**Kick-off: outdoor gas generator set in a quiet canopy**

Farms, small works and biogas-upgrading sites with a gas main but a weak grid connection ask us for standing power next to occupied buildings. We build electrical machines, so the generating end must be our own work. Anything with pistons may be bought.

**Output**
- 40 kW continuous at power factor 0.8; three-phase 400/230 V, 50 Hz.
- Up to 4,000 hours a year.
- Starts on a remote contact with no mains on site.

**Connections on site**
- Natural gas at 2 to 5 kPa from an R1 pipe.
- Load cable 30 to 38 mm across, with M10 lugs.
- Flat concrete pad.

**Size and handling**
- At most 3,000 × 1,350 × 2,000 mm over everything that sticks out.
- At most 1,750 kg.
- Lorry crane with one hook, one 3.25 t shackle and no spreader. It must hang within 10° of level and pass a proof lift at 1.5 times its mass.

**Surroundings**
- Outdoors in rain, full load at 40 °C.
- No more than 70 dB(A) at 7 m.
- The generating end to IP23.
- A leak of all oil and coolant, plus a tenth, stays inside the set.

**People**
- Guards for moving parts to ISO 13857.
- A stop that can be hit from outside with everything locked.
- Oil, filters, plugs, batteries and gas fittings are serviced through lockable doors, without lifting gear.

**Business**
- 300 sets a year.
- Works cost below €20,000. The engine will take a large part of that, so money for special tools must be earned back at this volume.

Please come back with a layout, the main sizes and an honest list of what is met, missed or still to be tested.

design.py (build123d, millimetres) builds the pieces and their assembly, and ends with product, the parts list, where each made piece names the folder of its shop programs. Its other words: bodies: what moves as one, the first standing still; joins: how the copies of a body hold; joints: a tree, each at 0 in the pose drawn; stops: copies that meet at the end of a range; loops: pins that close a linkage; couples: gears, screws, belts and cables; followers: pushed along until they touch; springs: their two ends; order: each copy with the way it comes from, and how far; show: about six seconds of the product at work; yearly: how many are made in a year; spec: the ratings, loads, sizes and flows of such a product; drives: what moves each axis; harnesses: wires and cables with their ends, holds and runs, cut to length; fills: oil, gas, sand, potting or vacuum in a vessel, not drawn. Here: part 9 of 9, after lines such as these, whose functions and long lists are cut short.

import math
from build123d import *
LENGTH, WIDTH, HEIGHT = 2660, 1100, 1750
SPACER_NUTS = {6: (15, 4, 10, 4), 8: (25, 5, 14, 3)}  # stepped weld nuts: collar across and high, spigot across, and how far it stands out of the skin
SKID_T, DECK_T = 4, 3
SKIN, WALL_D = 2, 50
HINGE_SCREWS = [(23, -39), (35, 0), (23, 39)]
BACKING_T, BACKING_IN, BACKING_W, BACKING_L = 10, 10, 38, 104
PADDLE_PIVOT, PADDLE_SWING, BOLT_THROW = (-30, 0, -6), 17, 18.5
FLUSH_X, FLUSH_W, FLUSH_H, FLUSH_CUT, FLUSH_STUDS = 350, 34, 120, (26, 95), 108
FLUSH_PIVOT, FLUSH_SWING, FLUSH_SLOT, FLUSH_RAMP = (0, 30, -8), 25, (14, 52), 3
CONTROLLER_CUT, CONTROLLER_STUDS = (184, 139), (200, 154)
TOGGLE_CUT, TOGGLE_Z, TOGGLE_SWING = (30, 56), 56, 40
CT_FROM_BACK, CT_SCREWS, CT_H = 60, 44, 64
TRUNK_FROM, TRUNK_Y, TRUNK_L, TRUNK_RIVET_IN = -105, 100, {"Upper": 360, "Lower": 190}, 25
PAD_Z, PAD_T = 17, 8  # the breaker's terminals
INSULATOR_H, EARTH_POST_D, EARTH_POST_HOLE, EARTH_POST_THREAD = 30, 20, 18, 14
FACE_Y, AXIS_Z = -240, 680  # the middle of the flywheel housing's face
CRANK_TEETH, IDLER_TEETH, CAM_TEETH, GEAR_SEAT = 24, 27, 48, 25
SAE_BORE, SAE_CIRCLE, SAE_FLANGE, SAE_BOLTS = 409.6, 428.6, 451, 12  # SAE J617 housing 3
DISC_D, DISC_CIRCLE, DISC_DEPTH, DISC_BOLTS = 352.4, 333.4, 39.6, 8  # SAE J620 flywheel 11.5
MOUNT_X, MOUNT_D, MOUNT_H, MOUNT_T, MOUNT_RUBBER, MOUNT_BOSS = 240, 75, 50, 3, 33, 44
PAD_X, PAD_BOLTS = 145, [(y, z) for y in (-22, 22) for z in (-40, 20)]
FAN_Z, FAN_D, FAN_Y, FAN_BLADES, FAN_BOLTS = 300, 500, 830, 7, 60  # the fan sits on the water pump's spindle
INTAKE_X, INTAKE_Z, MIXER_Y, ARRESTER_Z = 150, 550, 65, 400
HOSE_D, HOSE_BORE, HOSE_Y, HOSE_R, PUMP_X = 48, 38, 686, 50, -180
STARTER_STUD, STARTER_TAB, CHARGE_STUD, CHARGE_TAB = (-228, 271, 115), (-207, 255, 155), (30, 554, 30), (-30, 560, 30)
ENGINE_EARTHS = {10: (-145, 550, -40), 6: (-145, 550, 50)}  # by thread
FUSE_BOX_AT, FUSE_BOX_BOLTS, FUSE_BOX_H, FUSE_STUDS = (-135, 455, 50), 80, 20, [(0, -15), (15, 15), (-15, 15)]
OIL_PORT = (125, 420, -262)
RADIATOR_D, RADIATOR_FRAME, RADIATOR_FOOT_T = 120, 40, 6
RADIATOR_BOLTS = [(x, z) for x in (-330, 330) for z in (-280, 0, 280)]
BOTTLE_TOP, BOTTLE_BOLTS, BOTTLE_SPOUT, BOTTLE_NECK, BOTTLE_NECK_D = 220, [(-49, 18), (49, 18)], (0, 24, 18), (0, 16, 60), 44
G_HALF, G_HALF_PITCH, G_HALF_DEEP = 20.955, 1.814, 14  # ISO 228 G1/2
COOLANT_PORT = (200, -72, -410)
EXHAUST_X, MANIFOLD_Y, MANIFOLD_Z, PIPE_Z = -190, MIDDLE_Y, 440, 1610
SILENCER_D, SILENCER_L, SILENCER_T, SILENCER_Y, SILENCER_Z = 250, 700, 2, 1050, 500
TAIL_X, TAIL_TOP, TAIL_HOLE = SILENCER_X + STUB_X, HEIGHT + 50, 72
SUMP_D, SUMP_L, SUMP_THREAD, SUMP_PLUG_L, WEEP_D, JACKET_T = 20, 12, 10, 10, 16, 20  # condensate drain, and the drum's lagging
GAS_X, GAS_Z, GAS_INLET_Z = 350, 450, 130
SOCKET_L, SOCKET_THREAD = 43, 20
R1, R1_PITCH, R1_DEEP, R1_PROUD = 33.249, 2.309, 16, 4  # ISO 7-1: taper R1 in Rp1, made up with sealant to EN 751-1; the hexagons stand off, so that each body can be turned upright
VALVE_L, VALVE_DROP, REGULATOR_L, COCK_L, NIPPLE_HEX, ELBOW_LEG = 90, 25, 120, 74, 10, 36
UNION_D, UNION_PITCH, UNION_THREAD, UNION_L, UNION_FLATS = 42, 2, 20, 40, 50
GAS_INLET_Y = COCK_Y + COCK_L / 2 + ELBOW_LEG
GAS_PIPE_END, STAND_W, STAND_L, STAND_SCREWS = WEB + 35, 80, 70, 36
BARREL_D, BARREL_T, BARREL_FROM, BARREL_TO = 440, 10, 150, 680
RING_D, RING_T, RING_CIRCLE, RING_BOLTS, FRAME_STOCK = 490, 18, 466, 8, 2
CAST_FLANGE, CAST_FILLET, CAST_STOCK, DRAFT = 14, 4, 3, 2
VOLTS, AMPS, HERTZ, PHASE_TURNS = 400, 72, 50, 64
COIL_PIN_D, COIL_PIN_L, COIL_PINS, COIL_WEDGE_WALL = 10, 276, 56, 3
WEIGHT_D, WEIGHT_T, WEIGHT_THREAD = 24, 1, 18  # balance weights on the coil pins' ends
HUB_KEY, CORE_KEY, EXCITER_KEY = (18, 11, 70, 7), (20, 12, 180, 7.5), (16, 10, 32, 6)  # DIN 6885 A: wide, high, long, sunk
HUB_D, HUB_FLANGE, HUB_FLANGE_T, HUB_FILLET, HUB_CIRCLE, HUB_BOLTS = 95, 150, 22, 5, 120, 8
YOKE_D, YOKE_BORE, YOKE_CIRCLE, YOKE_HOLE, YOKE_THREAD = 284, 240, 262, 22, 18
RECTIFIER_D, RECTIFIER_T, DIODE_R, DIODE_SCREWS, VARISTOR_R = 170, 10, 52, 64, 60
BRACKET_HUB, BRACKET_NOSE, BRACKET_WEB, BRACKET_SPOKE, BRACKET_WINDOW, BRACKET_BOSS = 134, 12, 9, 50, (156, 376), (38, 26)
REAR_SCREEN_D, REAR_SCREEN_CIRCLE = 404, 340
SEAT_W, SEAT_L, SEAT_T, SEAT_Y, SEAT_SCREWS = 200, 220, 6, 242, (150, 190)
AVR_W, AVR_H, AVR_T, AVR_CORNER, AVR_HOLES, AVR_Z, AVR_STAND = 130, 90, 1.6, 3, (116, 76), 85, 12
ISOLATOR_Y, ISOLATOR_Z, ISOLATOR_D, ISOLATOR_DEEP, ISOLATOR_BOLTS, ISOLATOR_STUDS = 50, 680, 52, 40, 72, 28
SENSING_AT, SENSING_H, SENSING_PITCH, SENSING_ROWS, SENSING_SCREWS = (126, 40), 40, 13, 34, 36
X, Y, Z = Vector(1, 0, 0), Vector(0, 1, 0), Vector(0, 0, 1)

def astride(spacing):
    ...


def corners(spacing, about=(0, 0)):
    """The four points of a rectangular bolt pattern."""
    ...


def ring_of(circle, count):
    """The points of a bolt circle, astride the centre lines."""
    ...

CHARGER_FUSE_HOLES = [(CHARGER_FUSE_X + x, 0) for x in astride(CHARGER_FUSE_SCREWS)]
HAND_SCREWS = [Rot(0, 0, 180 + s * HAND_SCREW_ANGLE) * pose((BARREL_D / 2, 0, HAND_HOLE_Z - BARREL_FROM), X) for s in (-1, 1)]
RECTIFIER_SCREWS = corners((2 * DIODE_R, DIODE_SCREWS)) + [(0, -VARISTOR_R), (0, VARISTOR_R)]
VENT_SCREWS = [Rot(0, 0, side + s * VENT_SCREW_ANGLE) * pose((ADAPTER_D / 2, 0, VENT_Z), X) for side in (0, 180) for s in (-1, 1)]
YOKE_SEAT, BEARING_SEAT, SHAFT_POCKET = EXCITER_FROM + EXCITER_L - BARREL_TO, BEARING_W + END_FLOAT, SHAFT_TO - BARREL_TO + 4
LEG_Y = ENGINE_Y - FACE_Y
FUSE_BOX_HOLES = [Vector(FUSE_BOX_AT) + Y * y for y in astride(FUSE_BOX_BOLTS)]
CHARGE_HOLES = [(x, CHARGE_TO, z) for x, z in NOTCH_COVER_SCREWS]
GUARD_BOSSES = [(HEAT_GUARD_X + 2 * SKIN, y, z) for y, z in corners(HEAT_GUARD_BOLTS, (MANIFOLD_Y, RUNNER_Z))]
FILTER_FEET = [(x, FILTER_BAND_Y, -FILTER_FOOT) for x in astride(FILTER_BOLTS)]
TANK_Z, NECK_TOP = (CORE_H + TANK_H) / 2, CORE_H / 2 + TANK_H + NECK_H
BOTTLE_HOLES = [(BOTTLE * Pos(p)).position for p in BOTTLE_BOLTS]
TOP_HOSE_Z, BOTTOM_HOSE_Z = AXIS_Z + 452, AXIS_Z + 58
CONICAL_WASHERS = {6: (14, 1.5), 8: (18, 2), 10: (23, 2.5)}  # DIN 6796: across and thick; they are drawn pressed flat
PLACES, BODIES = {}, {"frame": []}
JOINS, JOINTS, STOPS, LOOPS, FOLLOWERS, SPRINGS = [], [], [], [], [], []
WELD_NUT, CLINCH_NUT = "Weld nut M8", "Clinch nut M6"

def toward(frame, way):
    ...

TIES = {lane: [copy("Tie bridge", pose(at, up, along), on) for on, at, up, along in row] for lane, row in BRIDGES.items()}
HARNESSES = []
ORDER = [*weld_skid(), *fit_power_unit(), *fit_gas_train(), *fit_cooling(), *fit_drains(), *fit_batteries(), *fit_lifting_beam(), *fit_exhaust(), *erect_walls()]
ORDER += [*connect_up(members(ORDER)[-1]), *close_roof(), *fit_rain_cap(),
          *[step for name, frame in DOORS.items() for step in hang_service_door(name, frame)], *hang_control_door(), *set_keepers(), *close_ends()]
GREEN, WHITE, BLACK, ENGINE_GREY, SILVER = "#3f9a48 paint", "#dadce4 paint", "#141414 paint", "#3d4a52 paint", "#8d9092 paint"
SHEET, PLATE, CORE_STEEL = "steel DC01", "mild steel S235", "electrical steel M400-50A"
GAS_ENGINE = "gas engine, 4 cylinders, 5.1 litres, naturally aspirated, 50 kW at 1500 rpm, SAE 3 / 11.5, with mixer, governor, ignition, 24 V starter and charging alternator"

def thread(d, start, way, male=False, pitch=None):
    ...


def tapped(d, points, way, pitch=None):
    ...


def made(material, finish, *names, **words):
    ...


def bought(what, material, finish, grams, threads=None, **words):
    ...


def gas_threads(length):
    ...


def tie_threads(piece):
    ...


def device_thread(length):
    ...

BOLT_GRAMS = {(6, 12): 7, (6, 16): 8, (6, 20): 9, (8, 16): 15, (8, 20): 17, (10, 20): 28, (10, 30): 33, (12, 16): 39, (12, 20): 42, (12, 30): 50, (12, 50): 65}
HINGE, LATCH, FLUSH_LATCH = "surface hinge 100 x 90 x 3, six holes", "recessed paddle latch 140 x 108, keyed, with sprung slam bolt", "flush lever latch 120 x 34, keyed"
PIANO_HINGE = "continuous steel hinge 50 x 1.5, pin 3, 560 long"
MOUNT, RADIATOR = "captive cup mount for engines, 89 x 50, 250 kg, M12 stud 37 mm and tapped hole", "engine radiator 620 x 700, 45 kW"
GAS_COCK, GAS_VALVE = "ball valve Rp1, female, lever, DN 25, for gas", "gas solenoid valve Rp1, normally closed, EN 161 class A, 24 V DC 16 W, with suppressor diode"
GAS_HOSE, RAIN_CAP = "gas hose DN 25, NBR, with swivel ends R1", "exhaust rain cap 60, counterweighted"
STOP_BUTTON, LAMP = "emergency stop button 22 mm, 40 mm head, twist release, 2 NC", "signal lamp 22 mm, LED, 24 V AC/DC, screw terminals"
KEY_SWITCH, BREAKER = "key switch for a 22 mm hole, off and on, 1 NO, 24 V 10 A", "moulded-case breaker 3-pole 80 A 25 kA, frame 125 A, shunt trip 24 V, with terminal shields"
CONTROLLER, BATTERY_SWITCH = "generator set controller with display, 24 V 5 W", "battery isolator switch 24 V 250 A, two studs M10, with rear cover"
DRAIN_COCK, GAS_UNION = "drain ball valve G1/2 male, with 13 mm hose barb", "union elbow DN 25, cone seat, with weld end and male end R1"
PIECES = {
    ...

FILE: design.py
    # Canopy
    **made(SHEET, GREEN, "Left intake panel", "Right intake panel", "Left discharge panel", "Right discharge panel", "Wall beam", "Centre post", "End panel",
           "Air scoop", "Intake baffle", "Baffle stay", "Intake roof", "Discharge roof", "Roof end cap", "Roof gutter cap", "Roof gutter", "Control door", "Louvre panel", "Louvre blade",
           "Louvre cheek", "Louvre cleat", "End cleat", "Rodent screen", "Control surround", "Control box", "Control box side", "Fascia", "Fascia cleat", "Outlet box", "Outlet cover",
           "Gland plate", "Bulkhead", "Bulkhead closer", "Drip strip", "Filler cover", "Cable hood"),
    **made(SHEET, WHITE, "Service door", "Door stiffener"),
    **made(PLATE, GREEN, "Hinge backing plate", threads=tapped(8, HINGE_SCREWS, Z * BACKING_T)),
    **made("foam", "dark grey foam", "Discharge lining", "Intake lining", "Beam lining", "Post lining", "Baffle lining", "End lining", "Intake roof lining",
           "Discharge roof lining", "Bulkhead lining", "Door lining"),
    **made(SHEET, BLACK, "Stop button cup", "Stop button rim"),
    **made("aluminium 5052-H32", "aluminium", "Rating plate", "Legend plate"),
    "Roof gasket": bought("EPDM sponge tape 44 x 4.5, self-adhesive, 8 m", "foam", "black rubber", 240),

    "Hatch gasket": bought("EPDM sponge tape 6 thick, soft, self-adhesive, 20 and 30 wide, 1.5 m", "foam", "black rubber", 35),
    "Filler gasket": bought("EPDM sponge tape 4.5 thick, self-adhesive, 20 and 35 wide, 0.6 m", "foam", "black rubber", 11),
    "Gutter tape": bought("butyl sealing tape 30 x 2.4, 1.1 m", "rubber", "black rubber", 110),
    "Hood gasket": bought("EPDM strip 2.4 thick, self-adhesive, 22 and 28 wide, 0.75 m", "rubber EPDM", "black rubber", 50),
    "Service door seal": bought("soft semi-closed-cell EPDM foam door seal 18 x 12, 4 kPa at half its height, self-adhesive, 3.2 m", "foam", "black rubber", 90),
    "Control door seal": bought("soft semi-closed-cell EPDM foam door seal 18 x 12, 4 kPa at half its height, self-adhesive, 2.4 m", "foam", "black rubber", 70),
    "Eye seal": bought("EPDM sponge strip 18 x 12, self-adhesive, 0.3 m", "foam", "black rubber", 10),
    "Window rubber": bought("glazing rubber, H section for 2 and 4 mm", "rubber EPDM", "black rubber", 520),
    "Window pane": bought("toughened glass pane 406 x 261 x 4", "glass", "clear", 1040),
    "Hinge frame leaf": bought(HINGE, "steel", "black paint", 160),
    "Hinge door leaf": bought(HINGE, "steel", "black paint", 125),
    "Fascia hinge fixed leaf": bought(PIANO_HINGE, PLATE, GREEN, 220),
    "Fascia hinge moving leaf": bought(PIANO_HINGE, PLATE, GREEN, 190),
    "Fascia buffer": bought("EPDM strip 15 x 6, self-adhesive, 560 long", "rubber EPDM", "black rubber", 60),
    "Latch pan": bought(LATCH, "steel", "black paint", 380),
    "Latch paddle": bought(LATCH, "steel", "black paint", 150),
    "Latch lock": bought(LATCH, "zinc", "chrome", 35),
    "Latch bolt": bought(LATCH, "steel", "zinc steel", 80),
    "Flush latch body": bought(FLUSH_LATCH, "zinc", "#6b6e72 paint", 130, [thread(4, (0, s * FLUSH_STUDS / 2, 0), -Z * 10, True) for s in (-1, 1)]),
    "Flush latch lever": bought(FLUSH_LATCH, "zinc", "chrome", 80),
    # Alternator
    **made(PLATE, BLACK, "Stator barrel", threads=[thread(6, at.position, Vector(toward(at, -Z * BARREL_T))) for at in HAND_SCREWS]),
    **made(PLATE, BLACK, "Alternator cradle", "Alternator lug", "Lead tube"),
    **made(PLATE, BLACK, "Barrel ring", threads=tapped(10, ring_of(RING_CIRCLE, RING_BOLTS), Z * RING_T)),
    **made(PLATE, BLACK, "Terminal box seat", threads=tapped(6, corners(SEAT_SCREWS), Z * SEAT_T)),
    **made(SHEET, BLACK, "Terminal box", "Terminal box lid", "Adapter screen", "Inlet screen", "Diode cover"),
    **made(CORE_STEEL, "steel", "Stator core", "Rotor core"),
    **made("steel C45", "steel", "Exciter stator core"),
    **made(CORE_STEEL, "steel", "Exciter rotor core"),
    **made("copper winding", "copper", "Stator winding", "Field coil", "Exciter rotor winding", "Exciter field coil"),
    **made("aramid paper", "#e6dcb4 plastic", "Slot liner", "Pole collar"),
    **made("insulation winding", "#e6dcb4 plastic", "Pole wrap"),
    **made("pultruded GRP", "#b8b070 plastic", "Slot wedge", "Coil wedge"),
    **made("copper ETP", "copper", "Damper plate", "Damper bar"),
    **made("galvanised steel DX51D", "zinc steel", "Air guide"),
    **made("structural steel S355", "blackened steel", "Disc clamp ring"),
    **made("steel C45", "steel", "Rotor shaft"),
    **made("steel C45", "steel", "Coil pin", threads=[thread(5, Z * s * COIL_PIN_L / 2, Z * -s * WEIGHT_THREAD) for s in (-1, 1)]),
    **made(SHEET, "blackened steel", "Balance weight"),
    **made("steel C45", "steel", "Coupling hub", threads=tapped(12, ring_of(HUB_CIRCLE, HUB_BOLTS), Z * HUB_FLANGE_T)),
    **made("spring steel", "blackened steel", "Coupling disc"),
    **made("aluminium A356", "aluminium", "Rotor fan"),
    **made("cast iron", BLACK, "Flywheel adapter", threads=[thread(6, at.position, Vector(toward(at, -Z * 10))) for at in VENT_SCREWS]),
    **made("cast iron", BLACK, "Bearing bracket", threads=tapped(6, [(x, y, YOKE_SEAT) for x, y in ring_of(YOKE_CIRCLE, 4)], Z * YOKE_THREAD)
           + tapped(6, [(x, y, BRACKET_WEB) for x, y in ring_of(REAR_SCREEN_CIRCLE, 4)], -Z * (BRACKET_WEB + CAST_STOCK))),
    **made("G10 laminate", "#b8b070 plastic", "Terminal board"),
    **made("G10 laminate", "#b8b070 plastic", "Rectifier disc", threads=tapped(5, RECTIFIER_SCREWS, Z * RECTIFIER_T)),
    **made("FR4", "green plastic", "Voltage regulator board"),
    "Forward diode block": bought("rotating rectifier block, 3 diodes, common cathode, 1200 V 25 A", "PBT-GF30", "black plastic", 45),
    "Reverse diode block": bought("rotating rectifier block, 3 diodes, common anode, 1200 V 25 A", "PBT-GF30", "black plastic", 45),
    "Lead grommet": bought("rubber grommet for a 40 mm hole, 40 x 32, 2 mm panel", "rubber", "black rubber", 7),
    "Varistor": bought("surge suppressor disc 32, 460 V", "ceramic", "blue plastic", 22),
    "Bearing inner ring": {"bought": "BEARING 6309"},
    "Bearing outer ring": {"bought": "BEARING 6309"},
    "Bearing O-ring": {"bought": "ORING 100x3"},
    "Circlip": bought("shaft circlip DIN 471 45 x 1.75, groove 42.5 x 1.85", "spring steel", "blackened steel", 8, flexible=True),
    "Rectifier circlip": bought("shaft circlip DIN 471 60 x 2, groove 57", "spring steel", "blackened steel", 13, flexible=True),
    "Dowel": {"bought": "ISO2338 6x16"},
    "Core pin": bought("slotted spring pin ISO 8752 12 x 20", "spring steel", "blackened steel", 11),
    **{f"Key {w}x{h}": bought(f"parallel key DIN6885 A {w} x {h} x {long}, steel C45", "steel C45", "steel", round(w * h * long / 135)) for w, h, long, _ in (HUB_KEY, CORE_KEY, EXCITER_KEY)},
    "Terminal stud M8x40": {"bought": "ISO4017 M8x40", "material": "brass", "finish": "brass"},
    "Terminal nut M8": {"bought": "ISO4032 M8", "material": "brass", "finish": "brass"},
    **{f"Washer nut M{d}": bought(f"hexagon nut M{d} with captive conical spring washer DIN 6796, class 8, zinc plated", "steel, class 8", "zinc steel", grams, tapped(d, [(0, 0, 0)], Z * (CONICAL_WASHERS[d][1] + 0.8 * d)))
       for d, grams in ((8, 8), (10, 16))},
    **{f"Terminal screw M{d}x{long}": bought(f"socket screw M{d} x {long} with captive conical spring washer DIN 6796, class 8.8, zinc plated", "steel, class 8.8", "zinc steel", grams,
                                             [thread(d, (0, 0, 0), -Z * (long - CONICAL_WASHERS[d][1]), True)]) for d, long, grams in ((6, 12, 7), (8, 16, 17))},
    "Board spacer": bought("hexagon standoff M4 x 12, female, brass", "brass", "nickel", 3, tapped(4, [(0, 0, 0)], Z * AVR_STAND)),
    # Engine: 345 kg dry
    "Engine block": bought(GAS_ENGINE, "cast iron", ENGINE_GREY, 121000, [t for s in (-1, 1) for t in tapped(12, [(s * PAD_X, LEG_Y + y, z) for y, z in PAD_BOLTS], X * -s * 24)]
                           + [thread(d, at, X * 23) for d, at in ENGINE_EARTHS.items()] + tapped(6, FUSE_BOX_HOLES, X * 13) + tie_threads("Engine block")),
    "Cylinder head": bought(GAS_ENGINE, "cast iron", ENGINE_GREY, 39500, tie_threads("Cylinder head")),
    "Oil sump": bought(GAS_ENGINE, "steel", ENGINE_GREY, 8000, tapped(G_HALF, [OIL_PORT], -X * G_HALF_DEEP, G_HALF_PITCH)),
    "Starter motor": bought(GAS_ENGINE, "steel", "black paint", 9000, [thread(8, STARTER_STUD, Y * 14, True)]),
    "Charging alternator": bought(GAS_ENGINE, "aluminium", "aluminium", 5000, [thread(6, CHARGE_STUD, -Y * 12, True)] + tapped(5, CHARGE_HOLES, -Y * 14)),
    "Flywheel housing": bought(GAS_ENGINE, "cast iron", ENGINE_GREY, 26000, tapped(10, [(x, 0, z) for x, z in ring_of(SAE_CIRCLE, SAE_BOLTS)], Y * 24) + tie_threads("Flywheel housing")),
    "Flywheel": bought(GAS_ENGINE, "cast iron", "steel", 40000, tapped(10, [(x, DISC_DEPTH, z) for x, z in ring_of(DISC_CIRCLE, DISC_BOLTS)], Y * 24)),
    "Fan pulley": bought(GAS_ENGINE, "cast iron", "blackened steel", 4500, tapped(8, [(x, FAN_Y, z) for x, z in ring_of(FAN_BOLTS, 4)], -Y * 20)),
    "Flame arrester": bought(GAS_ENGINE, "aluminium", "aluminium", 600, tapped(R1, [(0, 0, 0)], Z * R1_DEEP, R1_PITCH)),
    **{name: bought(GAS_ENGINE, *rest) for name, *rest in (
        ("Rocker cover", "aluminium", "aluminium", 3500), ("Oil filter", "steel", "white paint", 1800), ("Dipstick", "steel", "yellow paint", 200),
        ("Exhaust manifold", "cast iron", "blackened steel", 9000, tapped(8, GUARD_BOSSES, X * 20)), ("Intake manifold", "aluminium", "aluminium", 4000),
        ("Throttle actuator", "aluminium", "black paint", 2000), ("Gas mixer", "aluminium", "aluminium", 1600), ("Air filter", "steel", "black paint", 3000, tapped(8, FILTER_FEET, Z * 16)),
        ("Ignition module", "aluminium", "black paint", 600), ("Ignition coil", "PBT-GF30", "black plastic", 300), ("Engine sensor", "brass", "brass", 70),
        ("Camshaft sensor", "brass", "brass", 75), ("Starter relay", "steel", "zinc steel", 250), ("Tension strap", "steel", "zinc steel", 150),
        ("Crankshaft", "steel", "steel", 37000), ("Connecting rod", "steel", "steel", 1700), ("Piston", "aluminium", "aluminium", 1500),
        ("Crankshaft gear", "steel", "steel", 270), ("Idler gear", "steel", "steel", 530), ("Camshaft gear", "steel", "steel", 1850), ("Camshaft", "steel", "steel", 3100),
        ("Push rod", "steel", "steel", 190), ("Rocker arm", "steel", "blackened steel", 120), ("Inlet valve", "steel", "steel", 125), ("Exhaust valve", "steel", "blackened steel", 115),
        ("Valve spring", "spring steel", "blackened steel", 45), ("Spark plug", "steel", "white paint", 50), ("Thermostat", "brass", "brass", 25),
        ("Crank pulley", "cast iron", "blackened steel", 5000), ("Charging pulley", "steel", "zinc steel", 800))},
    "Fan belt": bought("V-belt A, 13 x 8, inside length 1150, matched", "rubber", "black rubber", 124, flexible=True),
    "Cooling fan": bought("pusher fan wheel 500, 7 blades", "PA6-GF30", "black plastic", 1700),
    "Mount lower plate": bought(MOUNT, "zinc steel", "zinc steel", 520, [thread(12, (0, 0, 0), -Z * 37, True)]),
    "Mount rubber": bought(MOUNT, "rubber NR", "black rubber", 165),
    "Mount upper plate": bought(MOUNT, "zinc steel", "zinc steel", 225, tapped(12, [(0, 0, MOUNT_H)], -Z * 12)),
    # Cooling and exhaust
    **made(SHEET, BLACK, "Fan shroud", "Left fan guard", "Right fan guard", "Guard tongue", "Notch cover"),
    "Radiator": bought(RADIATOR, "steel", BLACK, 22000, [t for s in (-1, 1) for t in tapped(8, [(x, s * RADIATOR_D / 2, z) for x, z in RADIATOR_BOLTS], Y * -s * 22)]
                       + [thread(44, (0, 0, NECK_TOP), -Z * 16, True, 3)] + tapped(G_HALF, [COOLANT_PORT], Y * G_HALF_DEEP, G_HALF_PITCH) + tapped(6, BOTTLE_HOLES, -X * 15)),
    "Radiator core": bought(RADIATOR, "copper", BLACK, 22000),
    "Radiator cap": bought("screwed pressure cap 44 x 3, 0.7 bar", "steel", "zinc steel", 90, tapped(44, [(0, 0, -12)], Z * 12, 3)),
    "Top hose": bought("coolant hose elbow 38 bore, 190 x 240", "rubber EPDM", "black rubber", 320),
    "Bottom hose": bought("coolant hose elbow 38 bore, 200 x 240", "rubber EPDM", "black rubber", 330),
    "Hose clip": bought("worm-drive hose clip 40 to 60, DIN 3017", "stainless steel 304", "stainless steel", 25),
    "Drain hose clip": bought("worm-drive hose clip 16 to 25, DIN 3017", "stainless steel 304", "stainless steel", 16),
    "Overflow clip": bought("worm-drive hose clip 10 to 16, DIN 3017", "stainless steel 304", "stainless steel", 12),
    "Recovery bottle": bought("coolant recovery bottle 2 litres, with dip tube", "PP", "white plastic", 210, [thread(BOTTLE_NECK_D, BOTTLE_NECK, -Y * 14, True, 3)]),
    "Bottle cap": bought("vented screw cap 44 x 3", "PP", "black plastic", 8, tapped(BOTTLE_NECK_D, [(0, 0, -12)], Z * 12, 3)),
    "Overflow hose": bought("coolant hose 8 bore, 755 long", "rubber EPDM", "black rubber", 95),
    "Drain cock body": bought(DRAIN_COCK, "brass", "nickel", 150, [thread(G_HALF, (0, 0, 0), -Z * (G_HALF_DEEP - 2), True, G_HALF_PITCH)]),
    "Drain cock lever": bought(DRAIN_COCK, "brass", "black paint", 25),
    "Oil drain hose": bought("oil hose 13 bore, NBR, 505 long", "rubber NBR", "black rubber", 120),
    "Coolant drain hose": bought("coolant hose 13 bore, 730 long", "rubber EPDM", "black rubber", 150),
    **made(PLATE, BLACK, "Hose tail"),
    **made(PLATE, SILVER, "Exhaust pipe", "Tail pipe", "Exhaust flange", "Silencer shell", "Silencer end", "Silencer baffle", "Silencer tube", "Silencer stub", "Silencer saddle", "Sliding saddle", "Tail pipe stay", "Exhaust hanger"),
    **made(PLATE, SILVER, "Condensate socket", threads=tapped(SUMP_THREAD, [(0, 0, SUMP_L)], -Z * SUMP_L)),
    "Condensate plug": bought("screw plug M10 x 10 with collar and captive copper sealing ring, hexagon head 13", "stainless steel 304", "stainless steel", 15, [thread(SUMP_THREAD, (0, 0, 0), -Z * SUMP_PLUG_L, True)]),
    "Saddle bush": bought("flanged spacer bush for M8, 12 x 4.3, flange 24 x 3", "stainless steel 304", "stainless steel", 11),
    "Silencer lagging": bought("glass fibre exhaust wrap, 20 thick, 650 C, 0.7 m2", "glass fibre fabric", "#c9c9c4 fabric", 2600),
    **made(SHEET, SILVER, "Manifold guard", "Bellows guard"),
    "Exhaust gasket": bought("exhaust gasket DN 50, four holes, graphite on steel", "graphite", "dark grey", 25),
    "Exhaust bellows": bought("exhaust bellows DN 50 x 280, flanged", "stainless steel 304", "stainless steel", 1950),
    "Exhaust lagging": bought("glass fibre exhaust wrap, 20 thick, 650 C", "glass fibre fabric", "#c9c9c4 fabric", 1600),
    "Rain cap collar": bought(RAIN_CAP, "steel", "zinc steel", 110),
    "Rain cap flap": bought(RAIN_CAP, "steel", "zinc steel", 100),
    # Gas train
    **made("stainless steel 304", "stainless steel", "Gas valve shim"),
    "Gas inlet socket": bought("weld socket Rp1 x 43", PLATE, BLACK, 180, tapped(R1, [(SOCKET_L, 0, 0)], -X * SOCKET_THREAD, R1_PITCH)),
    "Gas union tail": bought(GAS_UNION, PLATE, BLACK, 210, [thread(UNION_D, (0, 0, 0), -Z * (UNION_THREAD + 4), True, UNION_PITCH)]),
    "Gas elbow": bought(GAS_UNION, PLATE, "zinc steel", 420, [thread(R1, (ELBOW_LEG - R1_PROUD, 0, 0), X * (R1_PROUD + R1_DEEP - 2), True, R1_PITCH), thread(UNION_D, (0, 0, -ELBOW_LEG), -Z * UNION_THREAD, pitch=UNION_PITCH)]),
    "Gas nipple": bought("hexagon nipple R1, taper threads ISO 7-1", "brass", "brass", 130, [thread(R1, (s * NIPPLE_HEX / 2, 0, 0), X * s * (R1_PROUD + R1_DEEP - 2), True, R1_PITCH) for s in (-1, 1)]),
    "Gas cock body": bought(GAS_COCK, "brass", "nickel", 420, gas_threads(COCK_L)),
    "Gas cock lever": bought(GAS_COCK, "steel", "yellow paint", 120),
    "Gas filter": bought("gas filter Rp1, 50 micron", "aluminium", "aluminium", 450, gas_threads(VALVE_L)),
    "Gas solenoid valve": bought(GAS_VALVE, "aluminium", "aluminium", 550, gas_threads(VALVE_L) + tapped(6, [(0, s * STAND_SCREWS / 2, -VALVE_DROP) for s in (-1, 1)], Z * 12)),
    "Gas valve coil": bought(GAS_VALVE, "PA6-GF30", "black plastic", 650),
    "Gas regulator": bought("zero-pressure gas regulator Rp1, inlet 2 to 5 kPa, 20 m3/h", "aluminium", "aluminium", 1100, gas_threads(REGULATOR_L)),
    "Gas hose": bought(GAS_HOSE, "rubber NBR", "yellow rubber", 550),
    "Gas hose end": bought(GAS_HOSE, "steel", "zinc steel", 160, [thread(R1, (0, 0, R1_PROUD), -Z * (R1_PROUD + R1_DEEP - 2), True, R1_PITCH)]),
    # Electrics
    **made("galvanised steel DX51D", "zinc steel", "Breaker bracket", "Latch keeper", "Latch strike"),
    **made("copper ETP", "tin", "Outlet bar", "Neutral link"),
    **made(SHEET, BLACK, "Tie bridge"),
    **made(PLATE, BLACK, "Isolator plate", threads=tapped(5, CHARGER_FUSE_HOLES, -Z * SKID_T)),
    **made(PLATE, GREEN, "Earth post", threads=tapped(6, [(0, 0, INSULATOR_H)], -Z * EARTH_POST_THREAD)),
    "Tie base": bought("cable tie base with M6 stud, for 150 C", "PA46", "black plastic", 4, [thread(6, (0, 0, 0), -Z * 10, True)]),
    "Tie pad": bought("cable tie base 28 x 28, self-adhesive", "PA6", "white plastic", 2),
    **{f"{pole} post {part}": bought(f"battery post clamp, {pole.lower()}, for 35 mm2, with insulating boot", *rest) for pole, colour in (("Plus", "red"), ("Minus", "black"))
       for part, *rest in (("clamp", "brass", "tin", 75), ("boot", "PVC", f"{colour} plastic", 15))},
    "Isolator body": bought(BATTERY_SWITCH, "PA6-GF30", "black plastic", 230, [thread(10, (0, y, -ISOLATOR_DEEP), -Z * 16, True) for y in astride(ISOLATOR_STUDS)]),
    "Isolator cover": bought(BATTERY_SWITCH, "PA6-GF30", "black plastic", 12),
    "Isolator knob": bought(BATTERY_SWITCH, "PA6-GF30", "red plastic", 25),
    "Fuse box": bought("fuse box 32 V with strip fuses of 40 A and 15 A, studs M6", "PA6-GF30", "black plastic", 110, [thread(6, (x, y, FUSE_BOX_H), Z * 12, True) for x, y in FUSE_STUDS]),
    "Gas detector": bought("methane detector 24 V 2 W, switching at 20 % of the lower explosive limit", "PC-ABS V0", "light grey plastic", 140),
    "Battery": bought("lead-acid starter battery 12 V 60 Ah, case L2", "PP", "black plastic", 15500),
    "Tray cushion": bought("EPDM sponge tape 50 x 4, self-adhesive, 1.25 m", "foam", "black rubber", 37),
    "Battery spacer": bought("EPDM sponge strip 22 x 60, self-adhesive, 140 long", "foam", "black rubber", 28),
    "Battery rod": {"bought": "ROD M8x220"},
    "Controller": bought(CONTROLLER, "PC-ABS V0", "black plastic", 620, [thread(4, p, -Z * 12, True) for p in corners(CONTROLLER_STUDS)]),
    "Controller display": bought(CONTROLLER, "glass", "#30352f plastic", 20),
    "Controller keypad": bought(CONTROLLER, "silicone", "light grey plastic", 14),
    "Stop button body": bought(STOP_BUTTON, "PA6", "black plastic", 14, device_thread(13)),
    "Stop button head": bought(STOP_BUTTON, "PA6", "red plastic", 14),
    "Stop button contacts": bought(STOP_BUTTON, "PA6", "grey plastic", 28),
    "Lamp body": bought(LAMP, "PA6", "black plastic", 14, device_thread(27)),
    "Red lens": bought(LAMP, "PC", "#8a1420 plastic", 4),
    "Green lens": bought(LAMP, "PC", "#0c6a62 plastic", 4),
    "Key switch body": bought(KEY_SWITCH, "PA6", "black plastic", 12, device_thread(16)),
    "Key switch lock": bought(KEY_SWITCH, "zinc", "chrome", 24),
    "Key switch contacts": bought(KEY_SWITCH, "PA6", "grey plastic", 20),
    "Device nut": bought("ring nut M22 x 1.5 for panel devices", "PA6", "black plastic", 3, tapped(22, [(0, 0, 0)], Z * 5, 1.5)),
    "Breaker case": bought(BREAKER, "BMC", "dark grey plastic", 800),
    "Breaker toggle": bought(BREAKER, "PA6-GF30", "black plastic", 10),
    "Breaker shield": bought(BREAKER, "PC V0", "dark grey plastic", 28),
    "Breaker pad": bought(BREAKER, "copper", "silver", 8, tapped(6, [(0, 0, PAD_T)], -Z * PAD_T)),
    "Current transformer": bought("current transformer 100/5, window 22, foot with two M4 inserts", "PC V0", "black plastic", 220, tapped(4, [(0, y) for y in astride(CT_SCREWS)], Z * 8)),
    "DIN rail": bought("DIN rail 35 x 7.5, 400 long", "zinc steel", "zinc steel", 135),
    "Miniature breaker": bought("circuit breaker 1-pole C6 230 V", "PA6-GF30 V0", "light grey plastic", 67),
    "Engine breaker": bought("circuit breaker 1-pole C10 230 V", "PA6-GF30 V0", "light grey plastic", 67),
    "Sensing fuse block": bought("fuse block 4-pole 500 V, with three fuses gG 2 A and a neutral link, two M4 inserts", "PA6-GF30 V0", "light grey plastic", 130, tapped(4, [(x, 0) for x in astride(SENSING_SCREWS)], Z * 12)),
    "Charger fuse": bought("covered blade fuse holder 32 V with a 10 A fuse, tabs 6.3", "PA6-GF30", "black plastic", 25),
    "Control relay": bought("modular contactor 1 NO 25 A, coil 24 V DC 2 W", "PA6-GF30 V0", "light grey plastic", 110),
    "Battery charger": bought("rail battery charger 230 V to 24 V 5 A 120 W", "PA6-GF30 V0", "light grey plastic", 430),
    "Terminal strip": bought("rail terminal strip, 7 poles of 2.5 mm2, 24 A", "PA6-GF30 V0", "light grey plastic", 56),
    "Mains strip": bought("rail terminal strip, 7 poles of 2.5 mm2, 24 A, poles 6 and 7 green-yellow for PE, with a jumper bar over poles 6 and 7", "PA6-GF30 V0", "light grey plastic", 62),
    "Supply strip": bought("rail terminal strip, 9 poles of 2.5 mm2, 24 A, with a jumper bar over poles 5 to 8", "PA6-GF30 V0", "light grey plastic", 76),
    "Sensing strip": bought("rail terminal strip, 4 poles of 4 mm2, 800 V, with end plates", "PA6-GF30 V0", "light grey plastic", 40),
    "Site terminal block": bought("terminal block for panel mounting, 5 poles of 4 mm2, 450 V", "PA6-GF30 V0", "light grey plastic", 35),
    **{f"{name} wiring duct": bought(f"slotted wiring duct 30 x 60, {long} long", "PVC", "grey plastic", long // 4) for name, long in TRUNK_L.items()},
    **{f"{name} duct lid": bought(f"lid for wiring duct 30, {long} long", "PVC", "grey plastic", long // 12, flexible=True) for name, long in TRUNK_L.items()},
    "Rail end stop": bought("rail end clip, 8 wide, sprung", "PA6", "grey plastic", 8),
    "Busbar insulator": bought("busbar insulator 30 high M6", "BMC with brass inserts", "red plastic", 33, [thread(6, (0, 0, 0), Z * 12), thread(6, (0, 0, INSULATOR_H), -Z * 12)]),
    "Gland M20": bought("nylon cable gland M20 for cable of 7 to 13", "PA6", "black plastic", 12, [thread(20, (0, 0, 0), -Z * 9, True, 1.5)]),
    "Gland M25": bought("nylon cable gland M25 for cable of 9 to 17", "PA6", "black plastic", 20, [thread(25, (0, 0, 0), -Z * 10, True, 1.5)]),
    "Gland M50": bought("nylon cable gland M50 for cable of 30 to 38", "PA6", "black plastic", 120, [thread(50, (0, 0, 0), -Z * 15, True, 1.5)]),
    "Gland nut M20": bought("gland locknut M20 x 1.5", "PA6", "black plastic", 2, tapped(20, [(0, 0, 0)], Z * 6, 1.5)),
    "Gland nut M25": bought("gland locknut M25 x 1.5", "PA6", "black plastic", 3, tapped(25, [(0, 0, 0)], Z * 6.5, 1.5)),
    "Gland nut M50": bought("gland locknut M50 x 1.5", "PA6", "black plastic", 13, tapped(50, [(0, 0, 0)], Z * 9.5, 1.5)),
    # Fasteners
    **{f"Flange bolt M{d}x{long}": bought(f"serrated hex flange bolt M{d} x {long}, class 8.8, zinc plated, DIN 6921", "steel, class 8.8", "zinc steel", grams, [thread(d, (0, 0, 0), -Z * long, True)])
       for (d, long), grams in BOLT_GRAMS.items()},
    **{f"Flange nut M{d}": bought(f"serrated flange nut M{d}, class 8, zinc plated, DIN 6923", "steel, class 8", "zinc steel", grams, tapped(d, [(0, 0, 0)], Z * d))
       for d, grams in ((4, 1), (5, 2), (6, 3), (8, 8), (12, 20))},
    "Flange bolt M8x30": bought("hex flange bolt M8 x 30, heat-resistant steel 1.4980, DIN 6921", "stainless steel", "stainless steel", 20, [thread(8, (0, 0, 0), -Z * 30, True)]),
    "Exhaust nut M8": bought("all-metal flange lock nut M8, copper plated, for exhausts", "steel, class 8", "copper", 8, tapped(8, [(0, 0, 0)], Z * 8)),
    **{f"Hex bolt {size}": {"bought": f"ISO4017 {size} with locking patch"} for size in ("M10x20", "M10x30")},
    **{f"Button screw {size}": {"bought": f"ISO7380 {size} with locking patch", "finish": "stainless steel"} for size in ("M4x6", "M4x12", "M5x12", "M6x16", "M8x16")},
    **{f"Cap screw {size}": {"bought": f"ISO4762 {size} with locking patch"} for size in ("M5x16", "M5x70", "M6x55", "M10x20")},
    "Tapping screw 4.8x13": {"bought": "TAPPING 4.8x13", "finish": "stainless steel"},
    WELD_NUT: bought("hexagon weld nut M8, DIN 929", PLATE, "steel", 6, tapped(8, [(0, 0, 0)], Z * 6.5)),
    "Weld nut M10": bought("hexagon weld nut M10, DIN 929", PLATE, "steel", 10, tapped(10, [(0, 0, 0)], Z * 8)),
    **{f"Spacer nut M{d}": bought(f"stepped round weld nut M{d}, collar {collar} x {high}, spigot {spigot} x {SKIN + proud}", PLATE, "steel", grams, tapped(d, [(0, 0, high)], -Z * (high + SKIN + proud)))
       for (d, (collar, high, spigot, proud)), grams in zip(SPACER_NUTS.items(), (7, 21))},
    CLINCH_NUT: {"bought": "CLINCH M6"},
    "Clinch nut M8": bought("self-clinching nut M8 for sheet of 1.4 and more", "steel", "zinc steel", 4, tapped(8, [(0, 0, -1.4)], Z * 6.9)),
    "Clinch stud M6x12": {"bought": "STUD M6x12"},
    "Weld stud M6x12": bought("weld stud M6 x 12, short cycle, with large flange 13", PLATE, "copper", 4, [thread(6, (0, 0, 1.6), Z * 10.4, True)]),
    "Rivet": {"bought": "RIVET 3x3", "finish": "aluminium"},
    "Panel rivet": {"bought": "RIVET 4x3.5", "finish": "aluminium"},
}

OPEN_SIDE = {"left engine door": 110, "left alternator door": 110, "control door": 100}
RELEASED = {"left engine paddle": PADDLE_SWING, "left alternator paddle": PADDLE_SWING, "control latch": FLUSH_SWING}

product = {
    "name": "Silent canopy gas generator set, 50 kVA",
    "yearly": 300,
    "pieces": PIECES,
    "bodies": BODIES,
    # In the alternator "glue" is the impregnating resin, which holds all that it touches; the damper cage's "solder" is a torch braze
    # Clinch nuts and studs ("press") hold by the sheet that flows into their undercut
    "joins": JOINS,
    "joints": JOINTS,
    "stops": STOPS,
    "loops": LOOPS,
    "followers": FOLLOWERS,
    "springs": SPRINGS,
    "couples": [{"follows": "fan", "drive": "crank", "between": ["Fan pulley-1", "Crank pulley-1"], "belt": "Fan belt-1"},
                {"follows": "charger", "drive": "crank", "between": ["Charging pulley-1", "Crank pulley-1"], "belt": "Fan belt-2"},
                {"follows": "idler", "drive": "crank", "ratio": -CRANK_TEETH / IDLER_TEETH, "between": ["Idler gear-1", "Crankshaft gear-1"]},
                {"follows": "camshaft", "drive": "idler", "ratio": -IDLER_TEETH / CAM_TEETH, "between": ["Camshaft gear-1", "Idler gear-1"]}],
    # 50 kW at 1500 rpm is 318 N m; the standby rating is a tenth more
    "drives": [{"joint": "crank", "by": ["Engine block-1", "Crankshaft-1"], "rated": 318, "peak": 350, "speed": 9000, "brake": False}],
    "fills": [{"in": "Oil sump-1", "of": "mineral oil", "litres": 11}, {"in": "Radiator-1", "of": "water", "litres": 10}],
    # The belts ("wound") are laid on with the charging alternator swung in, and the hoses ("threaded") are bent by hand; the gas hose comes with its ends crimped on
    "order": ORDER,
    # Supplies
    #   Main stator, 400/230 V, 72 A: 25 mm2 from four studs through the current transformers and the 80 A breaker to the outlet bars; 16 mm2 bonds
    #   The same studs, by 2 A fuses in the terminal box, 1.5 mm2 and X5: the controller's voltage inputs
    #   Stator taps, 100 V, 2 A: the voltage regulator, which gives the exciter field 40 V, 2 A, and 80 V at most; the exciter's diodes give the main field 55 V, 25 A
    #   Two batteries in series, 24 V, 60 Ah: 35 mm2 by the isolator to the starter (300 A for seconds), 10 mm2 on to the fuse box
    #   Charging alternator, 28 V, 35 A: 10 mm2 to the 40 A fuse.  The 15 A fuse feeds X1, and so Q1 and Q2, by 2.5 mm2
    #   Site mains, 230 V, 1 A: the site cable to X4, Q4 (6 A) and the charger G1, which gives 24 V, 5 A by X1.9 and its own 10 A fuse to the battery side of the isolator
    # Loads and inputs at 24 V
    #   Q1 (6 A) and the key: controller and gas detector; then both stop buttons in series; K2 feeds the first gas valve and K4 the second, 16 W each
    #   Q2 (10 A) and the engine loom: K1 to the starter's relay; K3 to the ignition module, which drives the coils and the throttle
    #   The controller's outputs: K1, K2 with K3, K4, the breaker's shunt trip, four lamps
    #   Its inputs: stop buttons, charge failure, oil pressure, coolant temperature, speed, gas detector, remote start
    "harnesses": HARNESSES,
    "show": [{"move": RELEASED, "seconds": 0.5}, {"move": OPEN_SIDE, "seconds": 1.5}, {"move": {"key": 90}, "seconds": 0.4},
             {"move": {"crank": 360, "rain flap": 55}, "seconds": 0.8}, {"move": {"crank": 720, "breaker": TOGGLE_SWING}, "seconds": 0.5, "steady": True},
             {"move": {"crank": 2520}, "seconds": 2.5, "steady": True}],
    # The size is the canopy's; over hinges, latches and the outlet's cable hood the set is 2682 x 1203
    "spec": {"size": [LENGTH, WIDTH, None], "grams": 1550000, "volts": VOLTS, "amps": AMPS, "hz": HERTZ, "watts": 40000, "ka": 25, "watts_lost": 4700, "cooling": "fan", "ip": "IP23",
             "loads": [{"on": "Lifting eye-1", "newtons": 15200, "way": [0, 0, 1]}],
             "flows": [{"of": "natural gas", "bar": 0.05, "in": [GAS_PIPE_END, GAS_INLET_Y, GAS_INLET_Z], "out": [GAS_X, FACE_Y + MIXER_Y, AXIS_Z + ARRESTER_Z],
                        "open": {"gas cock": 0}, "shut": {"gas cock": 90}, "bore": 20},
                       {"of": "exhaust", "bar": 0.05, "in": [EXHAUST_X, FACE_Y + MANIFOLD_Y, AXIS_Z + MANIFOLD_Z], "out": [TAIL_X, SILENCER_Y, HEIGHT], "bore": 50},
                       {"of": "water", "bar": 0.7, "in": [PUMP_X, FACE_Y + HOSE_Y, BOTTOM_HOSE_Z], "out": [0, FACE_Y + HOSE_Y, TOP_HOSE_Z]}],
             "mates": [["Flywheel housing-1", "SAE housing 3"], ["Flywheel adapter-1", "SAE adaptor 3"], ["Flywheel-1", "SAE flywheel 11.5"], ["Coupling disc-2", "SAE disc 11.5"],
                       ["DIN rail-1", "DIN rail"], ["Outlet bar-1", "bar end 25"], ["Gland plate-1", "gland hole M50"], ["Fascia-1", "22 mm hole"],
                       ["Battery-1", "battery post +"], ["Terminal stud M8x40-1", "stud M8"], ["Gas inlet socket-1", "G1"]]},
}
